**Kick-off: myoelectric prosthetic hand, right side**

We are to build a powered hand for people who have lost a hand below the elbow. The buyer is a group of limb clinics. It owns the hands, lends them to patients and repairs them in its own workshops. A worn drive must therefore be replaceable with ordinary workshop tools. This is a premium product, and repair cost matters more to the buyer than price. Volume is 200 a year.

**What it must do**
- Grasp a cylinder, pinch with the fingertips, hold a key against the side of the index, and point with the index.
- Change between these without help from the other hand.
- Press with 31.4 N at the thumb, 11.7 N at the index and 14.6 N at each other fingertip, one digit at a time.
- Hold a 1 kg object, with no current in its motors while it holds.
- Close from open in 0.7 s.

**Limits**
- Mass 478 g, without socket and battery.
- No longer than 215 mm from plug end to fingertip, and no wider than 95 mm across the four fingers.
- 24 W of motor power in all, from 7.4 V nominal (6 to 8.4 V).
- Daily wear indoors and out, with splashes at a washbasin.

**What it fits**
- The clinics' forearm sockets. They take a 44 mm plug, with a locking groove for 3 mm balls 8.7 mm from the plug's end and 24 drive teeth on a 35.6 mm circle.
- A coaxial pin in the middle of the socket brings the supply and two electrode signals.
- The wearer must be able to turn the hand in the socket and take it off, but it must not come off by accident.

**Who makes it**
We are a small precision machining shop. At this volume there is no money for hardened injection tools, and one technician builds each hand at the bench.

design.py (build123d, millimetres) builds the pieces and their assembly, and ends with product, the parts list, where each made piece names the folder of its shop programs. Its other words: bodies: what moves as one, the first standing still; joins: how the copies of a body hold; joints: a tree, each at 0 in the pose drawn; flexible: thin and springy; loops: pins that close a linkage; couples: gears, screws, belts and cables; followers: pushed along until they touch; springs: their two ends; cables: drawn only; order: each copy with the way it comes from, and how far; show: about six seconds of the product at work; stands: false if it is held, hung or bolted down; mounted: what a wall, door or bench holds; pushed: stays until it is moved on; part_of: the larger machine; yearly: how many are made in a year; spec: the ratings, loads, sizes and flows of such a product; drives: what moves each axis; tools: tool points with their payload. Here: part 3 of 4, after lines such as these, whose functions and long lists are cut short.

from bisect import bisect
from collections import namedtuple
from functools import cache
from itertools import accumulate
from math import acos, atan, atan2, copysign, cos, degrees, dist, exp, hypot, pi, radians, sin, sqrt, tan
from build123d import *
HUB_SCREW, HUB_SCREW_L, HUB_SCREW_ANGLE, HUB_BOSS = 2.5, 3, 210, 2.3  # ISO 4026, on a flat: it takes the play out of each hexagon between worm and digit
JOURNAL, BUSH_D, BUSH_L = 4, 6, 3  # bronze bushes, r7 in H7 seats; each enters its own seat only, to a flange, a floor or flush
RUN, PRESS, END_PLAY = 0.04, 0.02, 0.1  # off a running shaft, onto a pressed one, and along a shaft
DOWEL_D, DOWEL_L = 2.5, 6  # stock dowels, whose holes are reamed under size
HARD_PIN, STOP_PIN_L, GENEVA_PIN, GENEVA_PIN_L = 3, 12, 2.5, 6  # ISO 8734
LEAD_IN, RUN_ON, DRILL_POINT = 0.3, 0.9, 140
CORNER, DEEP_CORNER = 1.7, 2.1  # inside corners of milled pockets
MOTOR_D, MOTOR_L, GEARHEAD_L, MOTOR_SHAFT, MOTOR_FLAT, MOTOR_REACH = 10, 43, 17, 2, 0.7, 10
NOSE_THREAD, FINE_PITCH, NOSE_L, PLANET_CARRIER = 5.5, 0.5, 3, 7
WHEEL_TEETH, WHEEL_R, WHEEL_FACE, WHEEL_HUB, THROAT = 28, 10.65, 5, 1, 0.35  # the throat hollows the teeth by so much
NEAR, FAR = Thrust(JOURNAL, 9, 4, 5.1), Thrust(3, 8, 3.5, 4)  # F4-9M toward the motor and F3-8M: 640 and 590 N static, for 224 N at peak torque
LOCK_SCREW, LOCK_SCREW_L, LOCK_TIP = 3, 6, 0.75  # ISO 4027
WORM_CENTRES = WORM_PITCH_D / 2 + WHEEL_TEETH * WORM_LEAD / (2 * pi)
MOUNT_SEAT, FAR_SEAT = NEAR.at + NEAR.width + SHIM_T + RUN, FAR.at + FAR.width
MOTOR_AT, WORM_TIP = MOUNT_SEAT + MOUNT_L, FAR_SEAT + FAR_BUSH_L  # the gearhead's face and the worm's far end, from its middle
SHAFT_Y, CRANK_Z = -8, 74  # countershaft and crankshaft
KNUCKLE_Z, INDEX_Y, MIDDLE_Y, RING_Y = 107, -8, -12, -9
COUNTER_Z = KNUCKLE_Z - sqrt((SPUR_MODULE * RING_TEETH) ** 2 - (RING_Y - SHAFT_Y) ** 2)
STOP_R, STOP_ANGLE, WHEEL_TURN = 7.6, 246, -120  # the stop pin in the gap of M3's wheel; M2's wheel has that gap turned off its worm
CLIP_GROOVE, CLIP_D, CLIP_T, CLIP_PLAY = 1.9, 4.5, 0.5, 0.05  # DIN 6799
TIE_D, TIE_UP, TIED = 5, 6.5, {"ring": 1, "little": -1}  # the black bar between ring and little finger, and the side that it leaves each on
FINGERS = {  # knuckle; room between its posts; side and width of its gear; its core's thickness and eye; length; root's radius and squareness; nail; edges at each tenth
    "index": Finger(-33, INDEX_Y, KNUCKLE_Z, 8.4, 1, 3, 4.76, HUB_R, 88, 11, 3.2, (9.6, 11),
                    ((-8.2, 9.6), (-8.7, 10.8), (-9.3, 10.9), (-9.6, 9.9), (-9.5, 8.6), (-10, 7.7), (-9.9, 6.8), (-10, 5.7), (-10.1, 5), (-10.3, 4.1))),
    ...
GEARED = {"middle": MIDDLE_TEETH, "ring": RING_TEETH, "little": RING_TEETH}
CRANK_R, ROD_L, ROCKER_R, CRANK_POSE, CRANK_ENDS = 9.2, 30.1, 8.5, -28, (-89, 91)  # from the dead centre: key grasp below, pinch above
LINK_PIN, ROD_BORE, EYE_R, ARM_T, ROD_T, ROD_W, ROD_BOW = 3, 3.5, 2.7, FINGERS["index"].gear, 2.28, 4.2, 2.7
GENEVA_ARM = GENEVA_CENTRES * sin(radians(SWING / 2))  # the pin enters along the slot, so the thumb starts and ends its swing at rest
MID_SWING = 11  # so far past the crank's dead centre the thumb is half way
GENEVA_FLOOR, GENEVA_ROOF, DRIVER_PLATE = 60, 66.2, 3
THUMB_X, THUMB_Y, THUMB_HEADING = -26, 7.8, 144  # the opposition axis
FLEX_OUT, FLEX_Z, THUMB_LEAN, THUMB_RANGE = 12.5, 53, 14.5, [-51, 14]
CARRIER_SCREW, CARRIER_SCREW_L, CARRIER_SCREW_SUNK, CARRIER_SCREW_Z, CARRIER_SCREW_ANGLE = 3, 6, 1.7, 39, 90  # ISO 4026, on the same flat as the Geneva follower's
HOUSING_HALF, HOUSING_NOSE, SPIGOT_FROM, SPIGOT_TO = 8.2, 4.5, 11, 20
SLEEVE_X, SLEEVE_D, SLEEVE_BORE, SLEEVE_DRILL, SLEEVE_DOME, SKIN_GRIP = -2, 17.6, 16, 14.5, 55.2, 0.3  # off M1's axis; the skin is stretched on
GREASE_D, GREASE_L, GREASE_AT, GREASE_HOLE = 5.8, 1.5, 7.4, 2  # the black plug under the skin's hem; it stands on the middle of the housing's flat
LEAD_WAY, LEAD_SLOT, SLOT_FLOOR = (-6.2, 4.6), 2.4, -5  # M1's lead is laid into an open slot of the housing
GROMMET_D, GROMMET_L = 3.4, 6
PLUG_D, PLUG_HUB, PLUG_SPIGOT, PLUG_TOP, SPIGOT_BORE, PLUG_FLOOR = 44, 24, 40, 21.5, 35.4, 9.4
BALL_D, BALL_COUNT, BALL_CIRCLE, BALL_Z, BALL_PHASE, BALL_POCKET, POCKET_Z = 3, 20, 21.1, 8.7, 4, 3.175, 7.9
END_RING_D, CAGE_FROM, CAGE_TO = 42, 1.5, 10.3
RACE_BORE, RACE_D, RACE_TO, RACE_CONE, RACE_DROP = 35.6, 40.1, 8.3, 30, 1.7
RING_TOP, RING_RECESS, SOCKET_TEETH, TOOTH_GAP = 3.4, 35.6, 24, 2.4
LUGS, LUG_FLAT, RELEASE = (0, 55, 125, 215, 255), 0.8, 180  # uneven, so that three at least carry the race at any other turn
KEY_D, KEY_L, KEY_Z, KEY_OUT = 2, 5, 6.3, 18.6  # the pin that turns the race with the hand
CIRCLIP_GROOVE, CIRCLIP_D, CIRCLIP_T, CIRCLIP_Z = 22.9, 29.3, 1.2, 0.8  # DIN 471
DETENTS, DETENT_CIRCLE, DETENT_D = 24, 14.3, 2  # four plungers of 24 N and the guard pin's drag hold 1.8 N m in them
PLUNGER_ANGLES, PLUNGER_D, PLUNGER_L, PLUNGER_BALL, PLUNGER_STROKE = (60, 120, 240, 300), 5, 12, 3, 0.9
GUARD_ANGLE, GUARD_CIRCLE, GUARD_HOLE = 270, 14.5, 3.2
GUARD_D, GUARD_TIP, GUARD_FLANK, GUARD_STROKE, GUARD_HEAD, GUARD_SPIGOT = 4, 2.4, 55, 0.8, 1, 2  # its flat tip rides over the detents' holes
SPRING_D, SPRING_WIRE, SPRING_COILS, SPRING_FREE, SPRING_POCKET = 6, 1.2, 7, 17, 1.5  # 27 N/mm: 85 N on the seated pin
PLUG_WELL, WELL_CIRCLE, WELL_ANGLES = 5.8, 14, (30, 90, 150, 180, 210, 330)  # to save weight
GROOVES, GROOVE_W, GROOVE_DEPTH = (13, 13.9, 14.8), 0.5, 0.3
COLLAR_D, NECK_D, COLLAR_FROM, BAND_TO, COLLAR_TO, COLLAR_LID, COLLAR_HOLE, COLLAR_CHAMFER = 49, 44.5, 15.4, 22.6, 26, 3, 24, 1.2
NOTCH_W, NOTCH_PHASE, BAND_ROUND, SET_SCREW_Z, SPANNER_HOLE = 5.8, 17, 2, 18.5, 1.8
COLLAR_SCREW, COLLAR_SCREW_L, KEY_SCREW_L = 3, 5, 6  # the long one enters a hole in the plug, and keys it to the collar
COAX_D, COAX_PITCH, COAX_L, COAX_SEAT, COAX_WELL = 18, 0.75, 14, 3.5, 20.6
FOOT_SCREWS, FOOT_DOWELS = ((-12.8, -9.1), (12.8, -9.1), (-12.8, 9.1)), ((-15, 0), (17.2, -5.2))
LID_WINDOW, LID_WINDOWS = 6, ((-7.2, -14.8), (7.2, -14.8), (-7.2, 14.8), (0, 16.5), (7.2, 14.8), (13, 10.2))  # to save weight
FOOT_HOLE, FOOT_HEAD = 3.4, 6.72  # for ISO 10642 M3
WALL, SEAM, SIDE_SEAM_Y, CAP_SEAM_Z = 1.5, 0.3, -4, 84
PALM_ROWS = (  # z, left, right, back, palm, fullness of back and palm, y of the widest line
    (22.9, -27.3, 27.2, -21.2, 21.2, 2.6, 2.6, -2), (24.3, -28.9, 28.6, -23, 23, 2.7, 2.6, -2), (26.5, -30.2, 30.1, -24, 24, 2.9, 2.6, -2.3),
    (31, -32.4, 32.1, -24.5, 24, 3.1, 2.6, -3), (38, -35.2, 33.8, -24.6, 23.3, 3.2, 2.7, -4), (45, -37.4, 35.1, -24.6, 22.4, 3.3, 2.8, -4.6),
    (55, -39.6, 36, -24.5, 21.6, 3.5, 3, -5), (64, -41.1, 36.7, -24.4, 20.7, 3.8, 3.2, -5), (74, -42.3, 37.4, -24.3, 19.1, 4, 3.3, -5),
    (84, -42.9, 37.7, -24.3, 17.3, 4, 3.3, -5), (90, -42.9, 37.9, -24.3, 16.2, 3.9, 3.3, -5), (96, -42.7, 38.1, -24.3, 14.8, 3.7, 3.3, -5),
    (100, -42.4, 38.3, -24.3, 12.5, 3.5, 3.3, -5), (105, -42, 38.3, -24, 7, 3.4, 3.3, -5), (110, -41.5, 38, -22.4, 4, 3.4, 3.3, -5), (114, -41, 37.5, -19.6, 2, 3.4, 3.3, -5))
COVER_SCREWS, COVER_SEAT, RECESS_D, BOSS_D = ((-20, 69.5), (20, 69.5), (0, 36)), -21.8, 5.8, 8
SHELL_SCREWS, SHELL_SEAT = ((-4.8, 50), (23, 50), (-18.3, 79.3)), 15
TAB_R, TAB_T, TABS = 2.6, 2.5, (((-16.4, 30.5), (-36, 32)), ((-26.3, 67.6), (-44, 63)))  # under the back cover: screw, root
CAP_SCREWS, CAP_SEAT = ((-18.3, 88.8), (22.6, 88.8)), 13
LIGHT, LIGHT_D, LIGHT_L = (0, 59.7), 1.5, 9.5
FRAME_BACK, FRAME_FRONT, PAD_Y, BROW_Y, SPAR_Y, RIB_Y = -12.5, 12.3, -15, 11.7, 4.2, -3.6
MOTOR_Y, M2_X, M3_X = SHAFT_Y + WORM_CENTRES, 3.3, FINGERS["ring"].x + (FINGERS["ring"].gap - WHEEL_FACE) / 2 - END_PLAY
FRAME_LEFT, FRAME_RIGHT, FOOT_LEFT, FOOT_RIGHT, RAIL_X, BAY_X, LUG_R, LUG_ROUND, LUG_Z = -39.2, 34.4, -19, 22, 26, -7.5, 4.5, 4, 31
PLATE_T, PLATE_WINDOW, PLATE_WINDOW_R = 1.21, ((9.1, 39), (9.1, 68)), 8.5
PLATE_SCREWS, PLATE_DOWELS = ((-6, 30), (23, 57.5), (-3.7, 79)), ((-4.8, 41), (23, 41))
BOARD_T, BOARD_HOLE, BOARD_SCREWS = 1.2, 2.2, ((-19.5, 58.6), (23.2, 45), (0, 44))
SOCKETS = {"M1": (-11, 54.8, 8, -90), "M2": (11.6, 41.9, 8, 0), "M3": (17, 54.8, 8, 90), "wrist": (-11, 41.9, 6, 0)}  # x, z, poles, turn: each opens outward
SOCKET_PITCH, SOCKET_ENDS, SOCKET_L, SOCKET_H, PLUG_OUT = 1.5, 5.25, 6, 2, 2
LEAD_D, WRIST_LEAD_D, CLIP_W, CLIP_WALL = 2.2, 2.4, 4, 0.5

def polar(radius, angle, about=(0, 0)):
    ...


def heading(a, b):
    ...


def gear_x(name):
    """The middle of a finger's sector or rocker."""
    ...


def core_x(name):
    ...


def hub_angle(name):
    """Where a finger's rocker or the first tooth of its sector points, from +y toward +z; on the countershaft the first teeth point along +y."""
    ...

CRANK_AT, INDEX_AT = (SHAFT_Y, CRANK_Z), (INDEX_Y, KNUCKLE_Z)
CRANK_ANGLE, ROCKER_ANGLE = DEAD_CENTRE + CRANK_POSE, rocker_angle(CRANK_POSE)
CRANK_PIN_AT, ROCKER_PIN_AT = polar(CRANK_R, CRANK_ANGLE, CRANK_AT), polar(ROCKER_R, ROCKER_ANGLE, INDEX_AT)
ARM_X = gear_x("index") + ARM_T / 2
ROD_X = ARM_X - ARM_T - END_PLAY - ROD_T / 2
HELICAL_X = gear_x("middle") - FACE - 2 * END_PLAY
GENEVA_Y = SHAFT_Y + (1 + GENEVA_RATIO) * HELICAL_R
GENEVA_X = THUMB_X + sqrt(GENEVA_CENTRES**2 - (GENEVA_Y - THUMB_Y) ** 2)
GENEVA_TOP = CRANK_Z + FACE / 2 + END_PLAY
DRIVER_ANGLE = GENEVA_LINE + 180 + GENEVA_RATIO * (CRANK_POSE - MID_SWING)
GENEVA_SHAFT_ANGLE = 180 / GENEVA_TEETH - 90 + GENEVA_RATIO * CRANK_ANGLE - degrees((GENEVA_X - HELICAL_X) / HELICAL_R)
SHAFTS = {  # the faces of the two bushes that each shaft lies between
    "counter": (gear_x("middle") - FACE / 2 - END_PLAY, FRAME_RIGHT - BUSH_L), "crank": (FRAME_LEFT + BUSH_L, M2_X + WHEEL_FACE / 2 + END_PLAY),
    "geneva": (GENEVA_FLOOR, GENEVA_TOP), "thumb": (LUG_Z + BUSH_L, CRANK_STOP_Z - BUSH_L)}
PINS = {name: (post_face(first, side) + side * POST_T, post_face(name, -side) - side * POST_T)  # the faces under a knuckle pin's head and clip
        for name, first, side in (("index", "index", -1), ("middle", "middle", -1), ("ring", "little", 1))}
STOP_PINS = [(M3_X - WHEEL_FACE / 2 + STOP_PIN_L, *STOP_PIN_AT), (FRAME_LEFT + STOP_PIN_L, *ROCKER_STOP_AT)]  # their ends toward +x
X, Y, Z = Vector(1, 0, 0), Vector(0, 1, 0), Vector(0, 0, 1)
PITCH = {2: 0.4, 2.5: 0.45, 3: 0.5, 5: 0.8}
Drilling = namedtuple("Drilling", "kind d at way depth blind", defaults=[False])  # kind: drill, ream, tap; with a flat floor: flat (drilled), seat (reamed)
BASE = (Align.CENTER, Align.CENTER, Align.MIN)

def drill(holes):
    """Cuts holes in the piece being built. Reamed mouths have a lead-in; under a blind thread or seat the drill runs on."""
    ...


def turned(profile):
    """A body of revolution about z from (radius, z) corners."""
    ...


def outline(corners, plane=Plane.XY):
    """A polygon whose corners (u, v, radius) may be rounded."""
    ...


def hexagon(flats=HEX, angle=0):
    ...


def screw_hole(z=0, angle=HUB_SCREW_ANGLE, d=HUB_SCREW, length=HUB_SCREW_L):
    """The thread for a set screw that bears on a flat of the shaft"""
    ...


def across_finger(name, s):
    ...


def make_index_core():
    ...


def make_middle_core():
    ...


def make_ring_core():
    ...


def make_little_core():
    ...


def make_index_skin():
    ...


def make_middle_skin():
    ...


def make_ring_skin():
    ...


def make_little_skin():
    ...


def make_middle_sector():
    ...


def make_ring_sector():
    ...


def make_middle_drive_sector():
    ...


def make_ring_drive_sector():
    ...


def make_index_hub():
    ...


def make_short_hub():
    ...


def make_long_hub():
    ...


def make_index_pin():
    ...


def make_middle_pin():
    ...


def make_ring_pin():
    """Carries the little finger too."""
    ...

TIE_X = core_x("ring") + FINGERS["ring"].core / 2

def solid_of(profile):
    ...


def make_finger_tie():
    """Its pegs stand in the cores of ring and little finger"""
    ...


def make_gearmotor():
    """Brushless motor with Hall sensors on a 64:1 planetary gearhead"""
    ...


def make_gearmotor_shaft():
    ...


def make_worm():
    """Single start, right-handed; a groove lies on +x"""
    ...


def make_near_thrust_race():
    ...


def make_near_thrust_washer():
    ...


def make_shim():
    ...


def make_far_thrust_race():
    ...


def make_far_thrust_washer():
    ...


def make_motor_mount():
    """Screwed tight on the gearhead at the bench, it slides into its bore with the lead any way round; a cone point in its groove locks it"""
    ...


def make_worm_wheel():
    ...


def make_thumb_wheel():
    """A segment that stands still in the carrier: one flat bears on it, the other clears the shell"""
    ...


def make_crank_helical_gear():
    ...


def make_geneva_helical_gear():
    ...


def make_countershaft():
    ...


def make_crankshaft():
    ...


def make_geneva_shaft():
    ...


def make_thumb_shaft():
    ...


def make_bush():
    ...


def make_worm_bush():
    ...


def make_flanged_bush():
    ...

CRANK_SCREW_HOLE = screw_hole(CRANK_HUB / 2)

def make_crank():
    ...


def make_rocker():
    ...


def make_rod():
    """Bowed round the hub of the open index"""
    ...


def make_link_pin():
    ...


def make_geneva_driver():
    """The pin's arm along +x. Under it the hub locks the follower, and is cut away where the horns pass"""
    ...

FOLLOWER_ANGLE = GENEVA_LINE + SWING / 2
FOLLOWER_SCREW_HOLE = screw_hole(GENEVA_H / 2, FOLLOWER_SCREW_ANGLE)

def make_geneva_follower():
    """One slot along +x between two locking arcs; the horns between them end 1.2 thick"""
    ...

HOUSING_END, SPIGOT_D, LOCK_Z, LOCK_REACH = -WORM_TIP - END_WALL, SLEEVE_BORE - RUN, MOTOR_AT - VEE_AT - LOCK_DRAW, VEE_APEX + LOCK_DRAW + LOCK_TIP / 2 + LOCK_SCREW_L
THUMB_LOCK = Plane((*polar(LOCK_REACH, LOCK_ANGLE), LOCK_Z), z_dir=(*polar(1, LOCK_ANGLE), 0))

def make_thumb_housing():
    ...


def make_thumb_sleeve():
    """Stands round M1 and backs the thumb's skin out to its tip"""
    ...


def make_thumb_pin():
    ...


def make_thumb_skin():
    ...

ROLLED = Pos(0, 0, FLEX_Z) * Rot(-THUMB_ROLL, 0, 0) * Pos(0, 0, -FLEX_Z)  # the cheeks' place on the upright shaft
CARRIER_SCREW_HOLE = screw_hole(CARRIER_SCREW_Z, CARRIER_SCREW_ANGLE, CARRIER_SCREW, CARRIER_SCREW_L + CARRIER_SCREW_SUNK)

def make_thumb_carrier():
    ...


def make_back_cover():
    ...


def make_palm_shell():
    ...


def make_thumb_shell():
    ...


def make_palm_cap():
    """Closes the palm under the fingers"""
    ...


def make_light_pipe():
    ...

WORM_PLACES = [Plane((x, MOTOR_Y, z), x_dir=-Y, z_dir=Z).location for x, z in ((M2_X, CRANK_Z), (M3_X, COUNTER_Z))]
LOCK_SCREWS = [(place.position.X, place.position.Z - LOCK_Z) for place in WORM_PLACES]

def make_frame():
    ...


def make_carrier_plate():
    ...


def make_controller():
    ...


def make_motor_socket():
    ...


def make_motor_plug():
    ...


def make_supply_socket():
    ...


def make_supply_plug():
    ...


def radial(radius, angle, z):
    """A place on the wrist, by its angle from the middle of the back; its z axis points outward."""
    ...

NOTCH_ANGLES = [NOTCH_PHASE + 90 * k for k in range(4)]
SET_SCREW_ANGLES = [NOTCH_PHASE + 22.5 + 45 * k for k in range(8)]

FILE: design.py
COLLAR_HOLES = [Drilling(kind, d, place.origin, -place.z_dir, depth, kind == "drill") for kind, d, depth, angles in
                (("tap", COLLAR_SCREW, COLLAR_SCREW_L, SET_SCREW_ANGLES), ("drill", SPANNER_HOLE, 1.6, [a + 45 for a in NOTCH_ANGLES]))
                for place in (radial(COLLAR_D / 2, a, SET_SCREW_Z) for a in angles)]
LID_Z, SCREW_GROOVE_D, SCREW_GROOVE_W = COLLAR_TO - COLLAR_LID, PLUG_SPIGOT - 1.4, 3.2
LID_HOLES = [Drilling("drill", d, (x, y, LID_Z), Z, COLLAR_LID) for d, places in ((DOWEL_D + END_PLAY, FOOT_DOWELS), (LID_WINDOW, LID_WINDOWS)) for x, y in places]
GUARD_AT, SPRING_FROM = polar(GUARD_CIRCLE, GUARD_ANGLE), PLUG_FLOOR + GUARD_STROKE + GUARD_HEAD
SPRING_SEAT, SPRING_L = Drilling("flat", SPRING_D + 2 * END_PLAY, (*GUARD_AT, LID_Z), Z, SPRING_POCKET), LID_Z + SPRING_POCKET - SPRING_FROM
COLLAR_BAND = [(COLLAR_D / 2 - COLLAR_CHAMFER, COLLAR_FROM), (COLLAR_D / 2, COLLAR_FROM + COLLAR_CHAMFER), (COLLAR_D / 2, BAND_TO)]
COLLAR_NECK = [(NECK_D / 2, COLLAR_TO), (NECK_D / 2, BAND_TO)]
COLLAR_INSIDE = [(PLUG_SPIGOT / 2 + LEAD_IN, COLLAR_FROM), (PLUG_SPIGOT / 2, COLLAR_FROM + LEAD_IN), (PLUG_SPIGOT / 2, LID_Z), (COLLAR_HOLE / 2, LID_Z), (COLLAR_HOLE / 2, COLLAR_TO)]
RACE_SEAT, SPIGOT_R, HUB_SEAT = (RACE_BORE - END_PLAY) / 2, (PLUG_SPIGOT - RUN) / 2, (PLUG_HUB - RUN) / 2
PLUG_FACE, RACE_FROM, RING_WEB, SUNK_R = RING_TOP + END_PLAY, RING_TOP + RACE_DROP, CIRCLIP_Z + CIRCLIP_T, (PLUG_D - END_PLAY) / 2 - BALL_D
PLUG_LOWER = [(HUB_SEAT - 0.2, 0), (HUB_SEAT, 0.2), (HUB_SEAT, PLUG_FACE), (RACE_SEAT - LEAD_IN, PLUG_FACE), (RACE_SEAT, PLUG_FACE + LEAD_IN),
              (RACE_SEAT, RACE_TO + END_PLAY), (SUNK_R, RACE_TO + END_PLAY), (SUNK_R, CAGE_TO), (PLUG_D / 2, CAGE_TO), (PLUG_D / 2, COLLAR_FROM)]
PLUG_UPPER = [(SPIGOT_R - LEAD_IN, PLUG_TOP), (SPIGOT_R, PLUG_TOP - LEAD_IN), (SPIGOT_R, COLLAR_FROM)]
PLUG_INSIDE = [(SPIGOT_BORE / 2, PLUG_TOP), (SPIGOT_BORE / 2, PLUG_FLOOR), (COAX_WELL / 2, PLUG_FLOOR), (COAX_WELL / 2, COAX_SEAT), (COAX_D / 2, COAX_SEAT)]
PLUG_HOLES = [*[Drilling("tap", PLUNGER_D, (*polar(DETENT_CIRCLE, a), PLUG_FLOOR), -Z, PLUG_FLOOR - PLUG_FACE) for a in PLUNGER_ANGLES],
              *[Drilling("flat", PLUG_WELL, (*polar(WELL_CIRCLE, a), PLUG_FLOOR), -Z, PLUG_FLOOR - PLUG_FACE - WALL) for a in WELL_ANGLES],
              Drilling("ream", GUARD_D, (*GUARD_AT, PLUG_FLOOR), -Z, PLUG_FLOOR - PLUG_FACE)]
KEY_SCREW_AT = radial(SPIGOT_R, SET_SCREW_ANGLES[0], SET_SCREW_Z)
KEY_SCREW_HOLE = Drilling("drill", COLLAR_SCREW + END_PLAY, KEY_SCREW_AT.origin, -KEY_SCREW_AT.z_dir, COLLAR_SCREW)
KEY_HOLE = Drilling("ream", KEY_D - PRESS, (RACE_SEAT, 0, KEY_Z), -X, RACE_SEAT - KEY_OUT + KEY_L, True)
BAND_CORNERS = [Rot(0, 0, angle) * Pos(COLLAR_D / 2, side * (NOTCH_W / 2 - 1), COLLAR_FROM) for angle in NOTCH_ANGLES for side in (-1, 1)]


def make_wrist_collar():
    with BuildPart() as flare:  # rounds a corner of the band
        Cylinder(BAND_ROUND + 1, BAND_ROUND - END_PLAY, align=BASE)
        with BuildSketch(Plane.XZ), Locations((BAND_ROUND + 1, BAND_ROUND + PRESS)):
            Circle(BAND_ROUND)
        revolve(axis=Axis.Z, mode=Mode.SUBTRACT)
    with BuildPart() as collar:
        add(turned([*COLLAR_BAND, *COLLAR_NECK[::-1], *COLLAR_INSIDE[::-1]]))
        with BuildSketch(), PolarLocations(NECK_D / 2 + 5, 4, NOTCH_PHASE):
            RectangleRounded(10 - END_PLAY, NOTCH_W, CORNER)
        extrude(amount=BAND_TO, mode=Mode.SUBTRACT)
        with Locations(*BAND_CORNERS):
            add(flare.part, mode=Mode.SUBTRACT)
        with Locations(*[Plane((x, y, LID_Z), z_dir=-Z) for x, y in FOOT_SCREWS]):
            CounterSinkHole(FOOT_HOLE / 2, FOOT_HEAD / 2, COLLAR_LID, 90)
        drill([*COLLAR_HOLES, *LID_HOLES, SPRING_SEAT])
    return collar.part


def make_wrist_plug():
    with BuildPart() as plug:
        add(turned([(COAX_D / 2, 0), *PLUG_LOWER, *PLUG_UPPER[::-1], *PLUG_INSIDE]), rotation=(0, 0, 15))
        for floor, z, width in (*[(PLUG_D / 2 - GROOVE_DEPTH, z, GROOVE_W) for z in GROOVES], (SCREW_GROOVE_D / 2, SET_SCREW_Z, SCREW_GROOVE_W),
                                (CIRCLIP_GROOVE / 2, (CIRCLIP_Z + RING_WEB + END_PLAY) / 2, CIRCLIP_T + END_PLAY)):
            with BuildSketch(Plane.XZ), Locations((floor + 1, z)):
                Rectangle(2, width)
            revolve(axis=Axis.Z, mode=Mode.SUBTRACT)
        drill([*PLUG_HOLES, KEY_HOLE, KEY_SCREW_HOLE])
    return plug.part


def cone_z(r):
    """The height of the race's cone, which touches the balls."""
    touch = polar(BALL_D / 2 + PRESS, 180 + RACE_CONE, (BALL_CIRCLE, BALL_Z))
    return touch[1] + (touch[0] - r) / tan(radians(RACE_CONE))


RACE_TRACK = [(RACE_D / 2, cone_z(RACE_D / 2)), (RACE_D / 2 - (RACE_TO - cone_z(RACE_D / 2)) * tan(radians(RACE_CONE)), RACE_TO)]
NOTCH_DEPTH, KEYWAY_W, KEYWAY_TO = RACE_DROP + LUG_FLAT / 2 + END_PLAY, KEY_D + END_PLAY, KEY_OUT + END_PLAY

def make_ball_race():
    """The hardened lock ring under the wrist's balls"""
    with BuildPart() as race:
        add(turned([(RACE_BORE / 2, RACE_FROM), (RACE_D / 2, RACE_FROM), *RACE_TRACK, (RACE_BORE / 2, RACE_TO)]))
        for angle in LUGS:
            notch = outline([(-NOTCH_DEPTH, RACE_FROM), (NOTCH_DEPTH, RACE_FROM), (0, RACE_FROM + NOTCH_DEPTH)], Plane.YZ.rotated((0, 0, angle - RELEASE)))
            extrude(notch, amount=PLUG_D / 2, dir=(*polar(1, angle - RELEASE), 0), mode=Mode.SUBTRACT)
        Box(KEYWAY_TO, KEYWAY_W, RACE_TO, align=(Align.MIN, Align.CENTER, Align.MIN), mode=Mode.SUBTRACT)
    return race.part


CAGE_BORE = RACE_D + 2 * END_PLAY
CAGE_OUTSIDE = [(PLUG_D / 2 - 0.4, CAGE_FROM), (PLUG_D / 2, CAGE_FROM + 0.4), (PLUG_D / 2, CAGE_TO - END_PLAY)]


def make_ball_cage():
    """Its pockets keep the balls from falling out, and let them sink."""
    with BuildPart() as pocket:
        with BuildSketch(Plane.XY.offset(POCKET_Z - BALL_POCKET / 2)), Locations((-BALL_D / 2, 0)):
            SlotCenterToCenter(BALL_D, BALL_POCKET)
        extrude(amount=2 * BALL_POCKET)
        fillet(pocket.edges().group_by(Axis.Z)[0], BALL_POCKET / 2 - 0.01)
    with BuildPart() as cage:
        add(turned([(CAGE_BORE / 2, CAGE_FROM), *CAGE_OUTSIDE, (CAGE_BORE / 2, CAGE_TO - END_PLAY)]))
        with PolarLocations(BALL_CIRCLE, BALL_COUNT, BALL_PHASE - 90):
            add(pocket.part, mode=Mode.SUBTRACT)
    return cage.part


CLICK = 360 // DETENTS
GUARDED = [(GUARD_ANGLE + way * (RELEASE - CLICK)) % 360 for way in (-1, 1)]
DETENT_HOLES = [Drilling("drill", d, (*polar(circle, angle), RING_TOP), -Z, RING_TOP - RING_WEB) for angle in range(0, 360, CLICK)
                for d, circle in [(GUARD_HOLE, GUARD_CIRCLE) if angle in GUARDED else (DETENT_D, DETENT_CIRCLE)]]
END_RING_PROFILE = [(END_RING_D / 2 - 0.7, 0), (END_RING_D / 2, 0.7), (END_RING_D / 2, CAGE_FROM), (RACE_D / 2, CAGE_FROM), (RACE_D / 2, RACE_FROM)]
END_RING_INSIDE = [(RACE_BORE / 2 + END_PLAY, RACE_FROM), (RACE_BORE / 2 + END_PLAY, RING_TOP), ((PLUG_HUB + END_PLAY) / 2, RING_TOP)]
END_RING_RECESS = [(RING_RECESS / 2, 0), (RING_RECESS / 2, RING_WEB), (END_RING_INSIDE[-1][0], RING_WEB)]


def make_end_ring():
    """The hardened ratchet ring: teeth for the socket, holes for the plungers and the guard pin, and lugs that lift the race"""
    foot = LUG_FLAT / 2 + RACE_DROP
    with BuildPart() as ring:
        Cylinder(PLUG_D / 2, RING_TOP, align=BASE)
        for angle in LUGS:
            lug = outline([(-foot, RING_TOP), (foot, RING_TOP), (LUG_FLAT / 2, RACE_FROM), (-LUG_FLAT / 2, RACE_FROM)], Plane.YZ.rotated((0, 0, angle)))
            extrude(lug, amount=END_RING_D / 2, dir=(*polar(1, angle), 0))
        add(turned([*END_RING_PROFILE, *END_RING_INSIDE, *END_RING_RECESS[::-1]]), mode=Mode.INTERSECT)
        with PolarLocations(RING_RECESS / 2, SOCKET_TEETH):
            Cylinder(TOOTH_GAP / 2, RING_WEB, align=BASE, mode=Mode.SUBTRACT)
        drill(DETENT_HOLES)
    return ring.part


GUARD_R, GUARD_PEG = (GUARD_D - RUN) / 2, SPRING_D / 2 - SPRING_WIRE - END_PLAY
GUARD_PROFILE = [(GUARD_TIP / 2, RING_TOP), (GUARD_R, RING_TOP + (GUARD_R - GUARD_TIP / 2) * tan(radians(GUARD_FLANK))), (GUARD_R, SPRING_FROM - GUARD_HEAD),
                 (SPRING_D / 2, SPRING_FROM - GUARD_HEAD), (SPRING_D / 2, SPRING_FROM), (GUARD_PEG, SPRING_FROM),
                 (GUARD_PEG, SPRING_FROM + GUARD_SPIGOT - LEAD_IN), (GUARD_PEG - LEAD_IN, SPRING_FROM + GUARD_SPIGOT)]


def make_guard_pin():
    """Hardened; its head keeps it in the plug"""
    return solid_of(GUARD_PROFILE)


def make_guard_spring():
    with BuildPart() as spring:
        Cylinder(SPRING_D / 2, SPRING_L, align=BASE)
        Hole(SPRING_D / 2 - SPRING_WIRE)
    return spring.part


def make_coaxial_connector():
    """Takes the forearm socket's coaxial pin"""
    r = COAX_D / 2
    return turned([(3.5, 0), (r, 0), (r, COAX_SEAT), (r + 1, COAX_SEAT), (r + 1, COAX_SEAT + 1.5), (r, COAX_SEAT + 1.5), (r, COAX_L), (0, COAX_L),
                   (0, COAX_L - 1.5), (2, COAX_L - 1.5), (2, 8), (3, 8), (3, 0.5)])


# ================================================================ standard parts
DETENT_Z = RING_TOP + sqrt(PLUNGER_BALL**2 - DETENT_D**2) / 2  # of a plunger's ball, seated in a hole
PLUNGER_HOME = PLUG_FACE + PLUNGER_BALL / 2 - DETENT_Z  # so far can it rise from there
CLIP_OUT = BOARD_SCREWS[0][1] - SOCKETS["M1"][1]


def make_ball():
    with BuildPart() as ball:
        Sphere(BALL_D / 2)
    return ball.part


def make_plunger():
    """A ball plunger's threaded case; its spring is inside."""
    with BuildPart() as plunger:
        add(socket_screw(PLUNGER_D, PLUNGER_L, 2.5).moved(Pos(0, 0, PLUNGER_L)))
        with Locations((0, 0, -PLUNGER_STROKE - RUN)):
            room = Cylinder(PLUNGER_BALL / 2 + RUN, PLUNGER_BALL + PLUNGER_STROKE + RUN, align=BASE, mode=Mode.PRIVATE)
        add(room.fillet(PLUNGER_BALL / 2, room.edges().sort_by(Axis.Z)[:1]), mode=Mode.SUBTRACT)
    return plunger.part


def make_plunger_ball():
    with BuildPart() as ball:
        Sphere(PLUNGER_BALL / 2)
    return ball.part


def make_circlip():
    with BuildPart() as circlip:
        with BuildSketch():
            Circle(CIRCLIP_D / 2)
            Circle(CIRCLIP_GROOVE / 2, mode=Mode.SUBTRACT)
            Rectangle(CIRCLIP_D, 3, align=(Align.MAX, Align.CENTER), mode=Mode.SUBTRACT)
        extrude(amount=CIRCLIP_T)
    return circlip.part


def make_grommet():
    with BuildPart() as grommet:
        Cylinder(GROMMET_D / 2 + END_PLAY, GROMMET_L, align=BASE)
        Hole(LEAD_D / 2)
    return grommet.part


def make_grease_plug():
    r = GREASE_D / 2 + PRESS
    return solid_of([(r - LEAD_IN, 0), (r, LEAD_IN), (r, GREASE_L)])


def make_cable_clip():
    """A P-clip: its eye on z, its loop along x."""
    r = LEAD_D / 2 + CLIP_WALL
    with BuildPart() as clip:
        with BuildSketch(Plane.YZ):
            add(outline([(-CLIP_OUT, 0), (CLIP_W / 2, 0), (CLIP_W / 2, 2 * CLIP_WALL), (-CLIP_OUT, 2 * CLIP_WALL)]))
            with Locations((-CLIP_OUT, r)):
                Circle(r)
                Circle(LEAD_D / 2, mode=Mode.SUBTRACT)
        extrude(amount=CLIP_W / 2, both=True)
        Hole(BOARD_HOLE / 2)
    return clip.part


def make_clip():
    with BuildPart() as clip:
        with BuildSketch():
            Circle(CLIP_D / 2)
            Circle(CLIP_GROOVE / 2, mode=Mode.SUBTRACT)
            Rectangle(CLIP_D, 0.85 * CLIP_GROOVE, align=(Align.MAX, Align.CENTER), mode=Mode.SUBTRACT)
        extrude(amount=CLIP_T)
    return clip.part


def dowel(d, length):
    return solid_of([(0.4 * d, 0), (d / 2, d / 10), (d / 2, length - d / 10), (0.4 * d, length)])


def pan_screw(d, length, height):
    with BuildPart() as screw:
        with BuildSketch(Plane.XZ):
            with BuildLine():
                Polyline((0.58 * d, height), (0, height), (0, -length), (0.38 * d, -length), (d / 2, 0.12 * d - length), (d / 2, 0), (d, 0), (d, 0.45 * height))
                RadiusArc((0.58 * d, height), (d, 0.45 * height), 0.6 * d)
            make_face()
        revolve(axis=Axis.Z)
        for plane in (Plane.XZ, Plane.YZ):
            recess = [(-0.55 * d, height), (-0.15 * d, 0.35 * height), (0.15 * d, 0.35 * height), (0.55 * d, height)]
            extrude(outline(recess, plane), amount=0.11 * d, both=True, mode=Mode.SUBTRACT)
    return screw.part


def socket_screw(d, length, key, head=None, tip=None):
    """A set screw; with a head's diameter a countersunk screw, with a tip's a cone point."""
    tip = (tip or 0.76 * d) / 2
    with BuildPart() as screw:
        top = [(d / 2, (d - head) / 2), (head / 2, 0)] if head else [(d / 2, 0)]
        add(solid_of([(tip, -length), (d / 2, d / 2 - tip - length), *top]))
        extrude(outline(hexagon(key)), amount=1.5, dir=-Z, mode=Mode.SUBTRACT)
    return screw.part


# ================================================================ the hand
def on_x(x, y, z, angle=0, way=1):
    """A place whose z axis lies along x; its x axis is turned from +y toward +z."""
    return Plane((x, y, z), x_dir=(0, *polar(1, angle)), z_dir=X * way).location


def on_y(x, y, z, way=1):
    return Plane((x, y, z), x_dir=X, z_dir=Y * way).location


def knuckle(name, x, angle=0, way=1):
    return on_x(x, FINGERS[name].y, FINGERS[name].z, angle, way)


def hub_place(name):
    f = FINGERS[name]
    return knuckle(name, f.x + f.side * (f.gap - END_PLAY) / 2, hub_angle(name), -f.side)


def pin_place(name):
    head, clip = PINS[name]
    return knuckle(name, head, way=copysign(1, clip - head))


def on_shaft(name, along=None, angle=0):
    along = sum(SHAFTS[name]) / 2 if along is None else along
    if name in ("counter", "crank"):
        return on_x(along, SHAFT_Y, COUNTER_Z if name == "counter" else CRANK_Z, angle)
    return Pos(*((GENEVA_X, GENEVA_Y) if name == "geneva" else (THUMB_X, THUMB_Y)), along) * Rot(0, 0, angle)


def in_hole(place, hole):
    """The mouth of a hole in a placed piece; its z axis points out."""
    return place * Plane(hole.at, z_dir=-hole.way).location


CARRIER = Pos(THUMB_X, THUMB_Y) * Rot(0, 0, THUMB_HEADING)
CHEEKS = CARRIER * ROLLED
FLEXION = CHEEKS * on_y(FLEX_OUT, 0, FLEX_Z)
THUMB = CHEEKS * Pos(FLEX_OUT, 0, FLEX_Z) * Rot(0, THUMB_LEAN, 0) * Pos(WORM_CENTRES, 0, 0)
DRIVES = [THUMB * Rot(0, 180, 0), *WORM_PLACES]
WORMS = [place * Rot(0, 0, -WHEEL_TEETH * wheel) for place, wheel in zip(DRIVES, (-THUMB_LEAN, CRANK_ANGLE + WHEEL_TURN, 0))]
NEAR_BEARINGS, FAR_BEARINGS = [place * Pos(0, 0, -NEAR.at) * Rot(180, 0, 0) for place in DRIVES], [place * Pos(0, 0, FAR.at) for place in DRIVES]
LOCKS = [THUMB * THUMB_LOCK.location, *[on_y(x, MOTOR_Y - LOCK_REACH, z, -1) for x, z in LOCK_SCREWS]]
BUSHES = [*[place * Pos(0, 0, -MOUNT_SEAT - BUSH_L) for place in DRIVES], on_shaft("geneva", GENEVA_FLOOR - BUSH_L),
          on_shaft("thumb", LUG_Z), on_shaft("thumb", SHAFTS["thumb"][1]), *[FLEXION * Pos(0, 0, z) for z in (-HOUSING_HALF, HOUSING_HALF - BUSH_L)],
          on_shaft("counter", SHAFTS["counter"][0] - BUSH_L)]
FLANGED_BUSHES = [on_shaft("counter", SHAFTS["counter"][1]), *[on_shaft("crank", face) * Rot(turn, 0, 0) for face, turn in zip(SHAFTS["crank"], (180, 0))],
                  on_shaft("geneva", GENEVA_TOP)]
BOARD_TOP = FRAME_BACK - BOARD_T
BOARD_SEATS = [on_y(x, BOARD_TOP, z, -1) for x, z in BOARD_SCREWS]
SOCKET_PLACES = {name: on_y(x, BOARD_TOP, z, -1) * Rot(0, 0, turn) for name, (x, z, _, turn) in SOCKETS.items()}
PLUNGERS = [Pos(*polar(DETENT_CIRCLE, angle)) for angle in PLUNGER_ANGLES]
MOTORS = ("M1", "M2", "M3")
WHEELS = [on_shaft("crank", M2_X, CRANK_ANGLE + WHEEL_TURN), on_shaft("counter", M3_X)]
DRIVE_SECTORS = [on_shaft("counter", gear_x(name)) for name in GEARED]
CRANK, FOLLOWER = on_x(ARM_X, *CRANK_AT, CRANK_ANGLE, -1), on_shaft("thumb", GENEVA_FLOOR + END_PLAY, FOLLOWER_ANGLE)
HUB_SCREWS = [*[in_hole(place, screw_hole()) for place in (*WHEELS, *DRIVE_SECTORS)], in_hole(CRANK, CRANK_SCREW_HOLE), in_hole(FOLLOWER, FOLLOWER_SCREW_HOLE)]
COLLAR_SCREWS = [radial(SCREW_GROOVE_D / 2 + COLLAR_SCREW_L, angle, SET_SCREW_Z).location for angle in SET_SCREW_ANGLES]

if __name__ == "__main__":
    gearmotor, gearmotor_shaft, motor_mount, worm = make_gearmotor(), make_gearmotor_shaft(), make_motor_mount(), make_worm()
    near_race, near_washer, far_race, far_washer = make_near_thrust_race(), make_near_thrust_washer(), make_far_thrust_race(), make_far_thrust_washer()
    bush, worm_bush, flanged_bush, ball, plunger, plunger_ball = make_bush(), make_worm_bush(), make_flanged_bush(), make_ball(), make_plunger(), make_plunger_ball()
    worm_wheel, clip, ring_sector, ring_drive_sector, shim = make_worm_wheel(), make_clip(), make_ring_sector(), make_ring_drive_sector(), make_shim()
    long_hub, link_pin, motor_socket, motor_plug = make_long_hub(), make_link_pin(), make_motor_socket(), make_motor_plug()
    cover_screw, palm_screw, small_screw, tab_screw = pan_screw(2.5, 12, 2.1), pan_screw(2.5, 8, 2.1), pan_screw(2, 5, 1.6), pan_screw(2, 6, 1.6)
    foot_screw, lock_screw = socket_screw(3, 10, 2, FOOT_HEAD), socket_screw(LOCK_SCREW, LOCK_SCREW_L, 1.5, tip=LOCK_TIP)
    collar_screw, hub_screw = socket_screw(COLLAR_SCREW, COLLAR_SCREW_L, 1.5), socket_screw(HUB_SCREW, HUB_SCREW_L, 1.3)
    small_dowel, stop_pin = dowel(DOWEL_D, DOWEL_L), dowel(HARD_PIN, STOP_PIN_L)
    assembly = Compound(children=[
        Location() * make_frame(),  # Frame-1
        on_y(0, FRAME_FRONT + PLATE_T, 0, -1) * make_carrier_plate(),  # Carrier plate-1
        Location() * make_back_cover(),  # Back cover-1
        Location() * make_palm_shell(),  # Palm shell-1
        Location() * make_thumb_shell(),  # Thumb shell-1
        Location() * make_palm_cap(),  # Palm cap-1
        on_y(LIGHT[0], min(r[3] for r in PALM_ROWS), LIGHT[1]) * make_light_pipe(),  # Light pipe-1
        Pos(*FINGERS["index"][:3]) * make_index_skin(),  # Index skin-1
        Pos(*FINGERS["middle"][:3]) * make_middle_skin(),  # Middle skin-1
        Pos(*FINGERS["ring"][:3]) * make_ring_skin(),  # Ring skin-1
        Pos(*FINGERS["little"][:3]) * make_little_skin(),  # Little skin-1
        knuckle("index", core_x("index")) * make_index_core(),  # Index core-1
        knuckle("middle", core_x("middle")) * make_middle_core(),  # Middle core-1
        knuckle("ring", core_x("ring")) * make_ring_core(),  # Ring core-1
        knuckle("little", core_x("little")) * make_little_core(),  # Little core-1
        hub_place("index") * make_index_hub(),  # Index hub-1
        hub_place("little") * make_short_hub(),  # Short hub-1
        *[hub_place(name) * long_hub for name in ("middle", "ring")],  # Long hub
        knuckle("middle", gear_x("middle"), hub_angle("middle")) * make_middle_sector(),  # Middle sector-1
        *[knuckle(name, gear_x(name), hub_angle(name)) * ring_sector for name in ("ring", "little")],  # Ring sector
        on_x(TIE_X, RING_Y, KNUCKLE_Z + TIE_UP) * make_finger_tie(),  # Finger tie-1
        pin_place("index") * make_index_pin(),  # Index pin-1
        pin_place("middle") * make_middle_pin(),  # Middle pin-1
        pin_place("ring") * make_ring_pin(),  # Ring pin-1
        *[pin_place(name) * Pos(0, 0, abs(b - a) + END_PLAY + CLIP_PLAY / 2) * clip for name, (a, b) in PINS.items()],  # Clip
        *[on_x(*end, way=-1) * stop_pin for end in STOP_PINS],  # Stop pin
        on_shaft("counter") * make_countershaft(),  # Countershaft-1
        DRIVE_SECTORS[0] * make_middle_drive_sector(),  # Middle drive sector-1
        *[place * ring_drive_sector for place in DRIVE_SECTORS[1:]],  # Ring drive sector
        *[place * worm_wheel for place in WHEELS],  # Worm wheel
        *[place * hub_screw for place in HUB_SCREWS],  # Hub screw
        on_shaft("crank", angle=CRANK_ANGLE) * make_crankshaft(),  # Crankshaft-1
        CRANK * make_crank(),  # Crank-1
        on_x(ROD_X, *CRANK_PIN_AT, heading(CRANK_PIN_AT, ROCKER_PIN_AT)) * make_rod(),  # Rod-1
        knuckle("index", ARM_X, ROCKER_ANGLE, -1) * make_rocker(),  # Rocker-1
        *[on_x(ARM_X - ARM_T, *at) * link_pin for at in (CRANK_PIN_AT, ROCKER_PIN_AT)],  # Link pin
        on_shaft("crank", HELICAL_X, CRANK_ANGLE) * make_crank_helical_gear(),  # Crank helical gear-1
        on_shaft("geneva", CRANK_Z, GENEVA_SHAFT_ANGLE) * make_geneva_helical_gear(),  # Geneva helical gear-1
        on_shaft("geneva", angle=GENEVA_SHAFT_ANGLE) * make_geneva_shaft(),  # Geneva shaft-1
        on_shaft("geneva", GENEVA_FLOOR + END_PLAY, DRIVER_ANGLE) * make_geneva_driver(),  # Geneva driver-1
        on_shaft("geneva", GENEVA_FLOOR + END_PLAY, DRIVER_ANGLE) * Pos(GENEVA_ARM, 0) * dowel(GENEVA_PIN, GENEVA_PIN_L),  # Geneva pin-1
        FOLLOWER * make_geneva_follower(),  # Geneva follower-1
        on_shaft("thumb", angle=THUMB_HEADING) * make_thumb_shaft(),  # Thumb shaft-1
        CARRIER * make_thumb_carrier(),  # Thumb carrier-1
        in_hole(CARRIER, CARRIER_SCREW_HOLE) * Pos(0, 0, -CARRIER_SCREW_SUNK) * socket_screw(CARRIER_SCREW, CARRIER_SCREW_L, 1.5),  # Carrier screw-1
        FLEXION * make_thumb_wheel(),  # Thumb wheel-1
        FLEXION * make_thumb_pin(),  # Thumb pin-1
        THUMB * make_thumb_housing(),  # Thumb housing-1
        THUMB * Pos(SLEEVE_X, 0) * make_thumb_sleeve(),  # Thumb sleeve-1
        THUMB * Pos(SLEEVE_X, 0) * make_thumb_skin(),  # Thumb skin-1
        THUMB * Pos(*LEAD_WAY, SPIGOT_TO - GROMMET_L) * make_grommet(),  # Grommet-1
        THUMB * on_y(SLEEVE_X, HOUSING_HALF - GREASE_L, GREASE_AT) * make_grease_plug(),  # Grease plug-1
        *[place * lock_screw for place in LOCKS],  # Lock screw
        *[place * gearmotor for place in DRIVES],  # Gearmotor
        *[place * gearmotor_shaft for place in WORMS],  # Gearmotor shaft
        *[place * Pos(0, 0, -MOTOR_AT) * motor_mount for place in DRIVES],  # Motor mount
        *[place * worm for place in WORMS],  # Worm
        *[place * near_race for place in NEAR_BEARINGS],  # Near thrust race
        *[place * near_washer for place in NEAR_BEARINGS],  # Near thrust washer
        *[place * Pos(0, 0, -MOUNT_SEAT) * shim for place in DRIVES],  # Shim
        *[place * far_race for place in FAR_BEARINGS],  # Far thrust race
        *[place * far_washer for place in FAR_BEARINGS],  # Far thrust washer
        *[place * Pos(0, 0, FAR_SEAT) * worm_bush for place in DRIVES],  # Worm bush
        *[place * bush for place in BUSHES],  # Bush
        *[place * flanged_bush for place in FLANGED_BUSHES],  # Flanged bush
        on_y(0, FRAME_BACK, 0, -1) * make_controller(),  # Controller-1
        *[SOCKET_PLACES[name] * motor_socket for name in MOTORS],  # Motor socket
        *[SOCKET_PLACES[name] * motor_plug for name in MOTORS],  # Motor plug
        SOCKET_PLACES["wrist"] * make_supply_socket(),  # Supply socket-1
        SOCKET_PLACES["wrist"] * make_supply_plug(),  # Supply plug-1
        Location() * make_wrist_collar(),  # Wrist collar-1
        Location() * make_wrist_plug(),  # Wrist plug-1
        Location() * make_ball_race(),  # Ball race-1
        Location() * make_ball_cage(),  # Ball cage-1
        Location() * make_end_ring(),  # End ring-1
        Pos(0, 0, CIRCLIP_Z) * make_circlip(),  # Circlip-1
        on_x(KEY_OUT, 0, KEY_Z, way=-1) * dowel(KEY_D, KEY_L),  # Race pin-1
        *[place * Pos(0, 0, PLUG_FACE) * plunger for place in PLUNGERS],  # Plunger
        *[place * Pos(0, 0, DETENT_Z) * plunger_ball for place in PLUNGERS],  # Plunger ball
        Pos(*GUARD_AT) * make_guard_pin(),  # Guard pin-1
        Pos(*GUARD_AT, SPRING_FROM) * make_guard_spring(),  # Guard spring-1
        Location() * make_coaxial_connector(),  # Coaxial connector-1
        *[radial(BALL_CIRCLE, BALL_PHASE + 360 * k / BALL_COUNT, BALL_Z).location * ball for k in range(BALL_COUNT)],  # Ball
        COLLAR_SCREWS[0] * socket_screw(COLLAR_SCREW, KEY_SCREW_L, 1.5),  # Key screw-1
        *[place * collar_screw for place in COLLAR_SCREWS[1:]],  # Collar screw
        *[Pos(x, y, LID_Z) * Rot(180, 0, 0) * foot_screw for x, y in FOOT_SCREWS],  # Foot screw
        *[Pos(x, y, LID_Z) * small_dowel for x, y in FOOT_DOWELS],  # Dowel
        *[on_y(x, FRAME_FRONT + PLATE_T, z, -1) * small_dowel for x, z in PLATE_DOWELS],  # Dowel
        *[on_y(x, FRAME_FRONT + PLATE_T, z) * small_screw for x, z in PLATE_SCREWS],  # Plate screw
        BOARD_SEATS[0] * make_cable_clip(),  # Cable clip-1
        *[place * small_screw for place in (BOARD_SEATS[0] * Pos(0, 0, 2 * CLIP_WALL), *BOARD_SEATS[1:])],  # Board screw
        *[on_y(x, FRAME_BACK - TAB_T, z, -1) * tab_screw for (x, z), _ in TABS],  # Tab screw
        *[on_y(x, COVER_SEAT, z, -1) * cover_screw for x, z in COVER_SCREWS],  # Cover screw
        *[on_y(x, SHELL_SEAT, z) * palm_screw for x, z in SHELL_SCREWS],  # Palm screw
        *[on_y(x, CAP_SEAT, z) * palm_screw for x, z in CAP_SCREWS],  # Palm screw
    ])


# ================================================================ product
def made(material, finish, *names, **more):
    return {name: {"folder": name.lower().replace(" ", "_"), "material": material, "finish": finish, **more} for name in names}


def copies(name, *numbers):
    return [f"{name}-{n}" for n in numbers]


def thread(male, d, pitch, start, end, place=Location()):
    return {"male": male, "d": d, "pitch": pitch, "from": point(place, 0, 0, start), "to": point(place, 0, 0, end)}


def point(place, x=0, y=0, z=0):
    return list((place * Pos(x, y, z)).position)


def way(place, x=0, y=0, z=1):
    return list((place * Pos(x, y, z)).position - place.position)


def fingertip(name):
    return Pos(*FINGERS[name][:3]) * across_finger(name, 0.9 * FINGERS[name].length)


def hinge(name, on, moves, place, sense=1, **more):
    return {"name": name, "type": "hinge", "on": on, "moves": moves, "at": point(place), "axis": way(place, z=sense), **more}


def put(names, source=None, travel=30):
    return {"put": [names] if isinstance(names, str) else names, **({"from": list(source), "travel": travel} if source is not None else {})}


def thrust_parts(n, part):
    return [f"{end} thrust {part}-{n}" for end in ("Near", "Far")]


def drive_case(n):
    """What stands still of a drive."""
    return [f"{name}-{n}" for name in ("Gearmotor", "Motor mount", "Bush", "Worm bush", "Shim", "Lock screw")] + thrust_parts(n, "washer")


def worm_steps(n):
    """The worm goes in between its thrust bearings, and stays free to turn until its wheel is on its shaft."""
    up, down = way(DRIVES[n - 1]), way(DRIVES[n - 1], z=-1)
    near, far = map(list, zip(thrust_parts(n, "race"), thrust_parts(n, "washer")))
    return [put(f"Worm bush-{n}", down, 80), {"group": f"worm {n}", "steps": [put(f"Worm-{n}"), put(near, down, 10), put(far, up, 10)]},
            put(f"@worm {n}", down, 80), put(f"Shim-{n}", down, 80)]


def motor_steps(n):
    """The mount is screwed on the gearhead aside, so the motor and its lead go in without turning."""
    up, down = way(DRIVES[n - 1]), way(DRIVES[n - 1], z=-1)
    return [{"group": f"motor {n}", "steps": [put(f"Motor mount-{n}"), put(f"Bush-{n}", up, 10), put([f"Gearmotor-{n}", f"Gearmotor shaft-{n}"], down, 15)]},
            put(f"@motor {n}", down, 80)]


def hub_screw_steps(*numbers):
    return [put(f"Hub screw-{n}", way(HUB_SCREWS[n - 1]), 15) for n in numbers]


def plug_in(plug, socket):
    return {"put": [plug], "path": [way(SOCKET_PLACES[socket], 0, -4.2, up) for up in (0, 10)]}


def finger_group(name, gear, hub):
    side = FINGERS[name.lower()].side
    return {"group": name, "steps": [put(f"{name} core-1"), {"put": [f"{name} skin-1"], "in_place": "poured"}, put(gear, -Z), put(hub, X * side, 20)]}


def lead(d, *stretches):
    """A cable through stretches of (body, place, points); a point is x, y, z and its direction."""
    return {"d": d, "finish": "black rubber", "through": [[body, point(place, *p[:3]), way(place, *p[3:])] for body, place, points in stretches for p in points]}

def into_socket(name, *straight):
    """A lead's last stretch, straight from so far before its plug."""
    return "palm", SOCKET_PLACES[name], [(0, -SOCKET_L / 2 - PLUG_OUT - s, LEAD_D / 2 + CLIP_WALL, 0, 1, 0) for s in (*straight, 0)]


SKIN, BLACK, GREY = "#5a7299", "#1b1b1d anodised aluminium", "#56585a anodised aluminium"
GEARMOTOR = "brushless gear motor 10 x 43, 6 V 8 W, Hall sensors, planetary gearhead 64:1"
NEAR_BEARING, FAR_BEARING = (f"thrust ball bearing F{b.bore}-{b.d}M {b.bore}x{b.d}x{b.width}" for b in (NEAR, FAR))
PLUNGER, PLUNGER_NUMBERS = "spring plunger with ball M5x12, heavy spring, 24 N", range(1, len(PLUNGERS) + 1)
# 1.7 mN m rated and 3.8 mN m at 3.3 A, through 64:1 at 73% and the worm with its bushes at 44%.
# While the thumb swings, and while a drive seeks its stop, the driver's low limit of 0.8 A holds it to 0.5 N m.
# The speeds are those of a free digit: 60,000 rpm at 7.4 V turn each wheel 200 degrees a second, and the controller holds thumb and fingers under that.
# Worms, gears, Geneva arcs, rod eyes and the wrist's balls, lugs and detents are packed with MoS2 lithium grease.
RATED, PEAK = (round(torque * 64 * 0.73 * WHEEL_TEETH * 0.44, 1) for torque in (0.0017, 0.0038))
CONNECTORS = [(f"{use} socket-{n}", f"{use} plug-{n}") for use, n in (("Motor", 1), ("Motor", 2), ("Motor", 3), ("Supply", 1))]
KNUCKLE_PARTS = {"Index": ("Rocker-1", "Index hub-1"), "Middle": ("Middle sector-1", "Long hub-1"),
                 "Ring": ("Ring sector-1", "Long hub-2"), "Little": ("Ring sector-2", "Short hub-1")}
LEAD_AT = MOTOR_AT + MOTOR_L - 2.5  # a lead leaves its motor's side here
OPPOSED = 2 * (MID_SWING - CRANK_POSE)
THUMB_PAD = point(THUMB, SLEEVE_X - 10, 0, 61)

product = {
    "name": "Three-motor myoelectric hand",
    "yearly": 200,
    "pieces": {
        **made("aluminium 7075-T6", BLACK, "Frame", "Wrist collar", "Carrier plate"),
        **made("aluminium 7075-T6", GREY, "Thumb housing", "Thumb carrier", "Thumb sleeve"),
        **made("aluminium 7075-T6", BLACK, "Wrist plug", threads=[thread(False, COAX_D, COAX_PITCH, COAX_SEAT, 0)]),
        **made("aluminium 7075-T6", "aluminium", "Motor mount", threads=[thread(False, NOSE_THREAD, FINE_PITCH, 0, NOSE_L)]),
        **made("aluminium 7075-T6", "aluminium", "Index core", "Middle core", "Ring core", "Little core"),
        **made("silicone", f"{SKIN} rubber", "Index skin", "Middle skin", "Ring skin", "Little skin", "Thumb skin"),
        **made("resin", f"{SKIN} paint", "Back cover", "Palm shell", "Thumb shell", "Palm cap"),
        **made("acetal (POM)", "black plastic", "Finger tie", "Ball cage"),
        **made("phosphor bronze", "bronze", "Index hub", "Short hub", "Long hub", "Worm wheel", "Thumb wheel"),
        # 42CrMo4 is cut as sold, tempered to 30 HRC; only the worms and the Geneva's helical gear are hardened.
        **made("alloy steel 42CrMo4", "steel", "Middle sector", "Ring sector", "Middle drive sector", "Ring drive sector", "Geneva helical gear",
               "Countershaft", "Crankshaft", "Geneva shaft", "Thumb shaft", "Crank", "Rod", "Rocker", "Geneva driver", "Worm"),
        **made("stainless steel 420", "blackened steel", "End ring"),
        **made("stainless steel 420", "stainless steel", "Ball race", "Index pin", "Middle pin", "Ring pin", "Link pin", "Thumb pin", "Guard pin",
               "Crank helical gear", "Geneva follower"),
        **made("spring steel", "steel", "Guard spring"),
        **made("FR4", "green", "Controller"),
        "Gearmotor": {"bought": GEARMOTOR, "finish": "steel", "grams": 20.8, "threads": [thread(True, NOSE_THREAD, FINE_PITCH, -MOTOR_AT, NOSE_L - MOTOR_AT)]},
        "Gearmotor shaft": {"bought": GEARMOTOR, "finish": "steel", "grams": 0.2},
        "Near thrust race": {"bought": NEAR_BEARING, "finish": "steel", "grams": 0.7},
        "Near thrust washer": {"bought": NEAR_BEARING, "finish": "steel", "grams": 0.35},
        "Far thrust race": {"bought": FAR_BEARING, "finish": "steel", "grams": 0.55},
        "Far thrust washer": {"bought": FAR_BEARING, "finish": "steel", "grams": 0.3},
        "Shim": {"bought": "shim ring DIN 988 4x8x0.2, picked from 0.1 to 0.35 in steps of 0.05", "finish": "steel", "grams": 0.06},
        "Bush": {"bought": "sintered bronze bush 4x6x3", "finish": "bronze", "material": "sintered bronze", "grams": 0.3},
        "Worm bush": {"bought": "sintered bronze bush 3x6x2", "finish": "bronze", "material": "sintered bronze", "grams": 0.3},
        "Flanged bush": {"bought": "flanged sintered bronze bush 4x6x4, flange 8x1", "finish": "bronze", "material": "sintered bronze", "grams": 0.55},
        "Grommet": {"bought": "slit rubber cable grommet 2.2x3.6x6", "finish": "black rubber", "material": "rubber", "grams": 0.05},
        "Grease plug": {"bought": "nylon blanking plug 5.8 x 1.5", "finish": "black plastic", "material": "PA6", "grams": 0.05},
        "Cable clip": {"bought": "nylon P-clip for 2.2 cable, M2", "finish": "white plastic", "material": "PA6", "grams": 0.05},
        "Plunger": {"bought": PLUNGER, "finish": "stainless steel", "grams": 1, "threads": [thread(True, PLUNGER_D, PITCH[PLUNGER_D], PLUNGER_L, 0)]},
        "Plunger ball": {"bought": PLUNGER, "finish": "steel", "grams": 0.1},
        "Light pipe": {"bought": "light pipe 1.5 x 9.5", "finish": "white plastic", "material": "PC", "grams": 0.02},
        "Coaxial connector": {"bought": "coaxial wrist connector, 6 poles, 8.4 V 7 A", "finish": "black plastic", "grams": 6,
                              "threads": [thread(True, COAX_D, COAX_PITCH, COAX_SEAT, 0)]},
        **{f"{use} {half}": {"bought": f"latching wire-to-board {half}, {SOCKETS[name][2]} poles, 1.5 mm pitch, AWG 24 to 32", "finish": finish, "grams": grams}
           for use, name in (("Motor", "M1"), ("Supply", "wrist")) for half, finish, grams in (("socket", "black plastic", 0.3), ("plug", "white plastic", 0.2))},
        "Ball": {"bought": "BALL 3", "finish": "#4a4c50 steel"},
        "Clip": {"bought": "DIN6799 1.9"},
        "Circlip": {"bought": "circlip DIN 471 24x1.2", "finish": "blackened steel", "material": "spring steel", "grams": 1.8, "flexible": True},
        "Stop pin": {"bought": "hardened dowel pin ISO 8734 3x12", "finish": "steel", "grams": 0.65},
        "Geneva pin": {"bought": "hardened dowel pin ISO 8734 2.5x6, picked 5.8 to 6.0 long", "finish": "steel", "grams": 0.23},
        "Race pin": {"bought": "ISO2338 2x5"},
        "Dowel": {"bought": "ISO2338 2.5x6"},
        "Lock screw": {"bought": "set screw with cone point ISO 4027 M3x6", "finish": "blackened steel", "grams": 0.2,
                       "threads": [thread(True, LOCK_SCREW, PITCH[LOCK_SCREW], 0, (LOCK_SCREW - LOCK_TIP) / 2 - LOCK_SCREW_L)]},
        "Collar screw": {"bought": "ISO4026 M3x5", "finish": "stainless steel"},
        "Key screw": {"bought": "ISO4026 M3x6", "finish": "stainless steel"},
        "Carrier screw": {"bought": "ISO4026 M3x6", "finish": "stainless steel"},
        "Hub screw": {"bought": "ISO4026 M2.5x3", "finish": "blackened steel"},
        "Foot screw": {"bought": "ISO10642 M3x10"},
        "Plate screw": {"bought": "ISO7045 M2x5"},
        "Board screw": {"bought": "ISO7045 M2x5"},
        "Tab screw": {"bought": "ISO7045 M2x6"},
        "Cover screw": {"bought": "ISO7045 M2.5x12", "finish": "blackened steel"},
        "Palm screw": {"bought": "ISO7045 M2.5x8", "finish": "blackened steel"},
    },
    "bodies": {
        "forearm": ["End ring-1", "Ball cage-1", *copies("Ball", *range(1, BALL_COUNT + 1))],
        "palm": ["Frame-1", "Carrier plate-1", "Back cover-1", "Palm shell-1", "Thumb shell-1", "Palm cap-1", "Light pipe-1", "Controller-1", "Supply socket-1", "Supply plug-1",
                 "Cable clip-1", "Wrist collar-1", "Wrist plug-1", "Circlip-1", "Race pin-1", "Coaxial connector-1", "Index pin-1", "Middle pin-1", "Ring pin-1",
                 "Key screw-1", *drive_case(2), *drive_case(3), *copies("Bush", 4, 5, 6, 9),
                 *[f"{name}-{k + 1}" for name, count in (("Flanged bush", 4), ("Stop pin", 2), ("Clip", 3), ("Plunger", 4), ("Motor socket", 3), ("Motor plug", 3),
                                                         ("Collar screw", 7), ("Foot screw", 3), ("Dowel", 4), ("Plate screw", 3), ("Board screw", 3),
                                                         ("Tab screw", 2), ("Cover screw", 3), ("Palm screw", 5)) for k in range(count)]],
        "race": ["Ball race-1"],
        **{f"detent {n}": [f"Plunger ball-{n}"] for n in PLUNGER_NUMBERS},
        "guard": ["Guard pin-1"],
        "crank": ["Crankshaft-1", "Crank-1", "Link pin-1", "Worm wheel-1", "Crank helical gear-1", *copies("Hub screw", 1, 6)],
        "rod": ["Rod-1"],
        "index": ["Index core-1", "Index skin-1", "Index hub-1", "Rocker-1", "Link pin-2"],
        "middle": ["Middle core-1", "Middle skin-1", "Long hub-1", "Middle sector-1"],
        "ring": ["Ring core-1", "Ring skin-1", "Long hub-2", "Ring sector-1", "Finger tie-1"],
        "little": ["Little core-1", "Little skin-1", "Short hub-1", "Ring sector-2"],
        "countershaft": ["Countershaft-1", "Middle drive sector-1", *copies("Ring drive sector", 1, 2), "Worm wheel-2", *copies("Hub screw", 2, 3, 4, 5)],
        "geneva driver": ["Geneva shaft-1", "Geneva driver-1", "Geneva pin-1", "Geneva helical gear-1"],
        "thumb base": ["Thumb carrier-1", "Thumb shaft-1", "Geneva follower-1", "Thumb wheel-1", "Thumb pin-1", "Carrier screw-1", "Hub screw-7"],
        "thumb": ["Thumb housing-1", "Thumb sleeve-1", "Thumb skin-1", "Grommet-1", "Grease plug-1", *drive_case(1), *copies("Bush", 7, 8)],
        **{f"M{n} worm": [f"Worm-{n}", f"Gearmotor shaft-{n}", *thrust_parts(n, "race")] for n in (1, 2, 3)},
    },
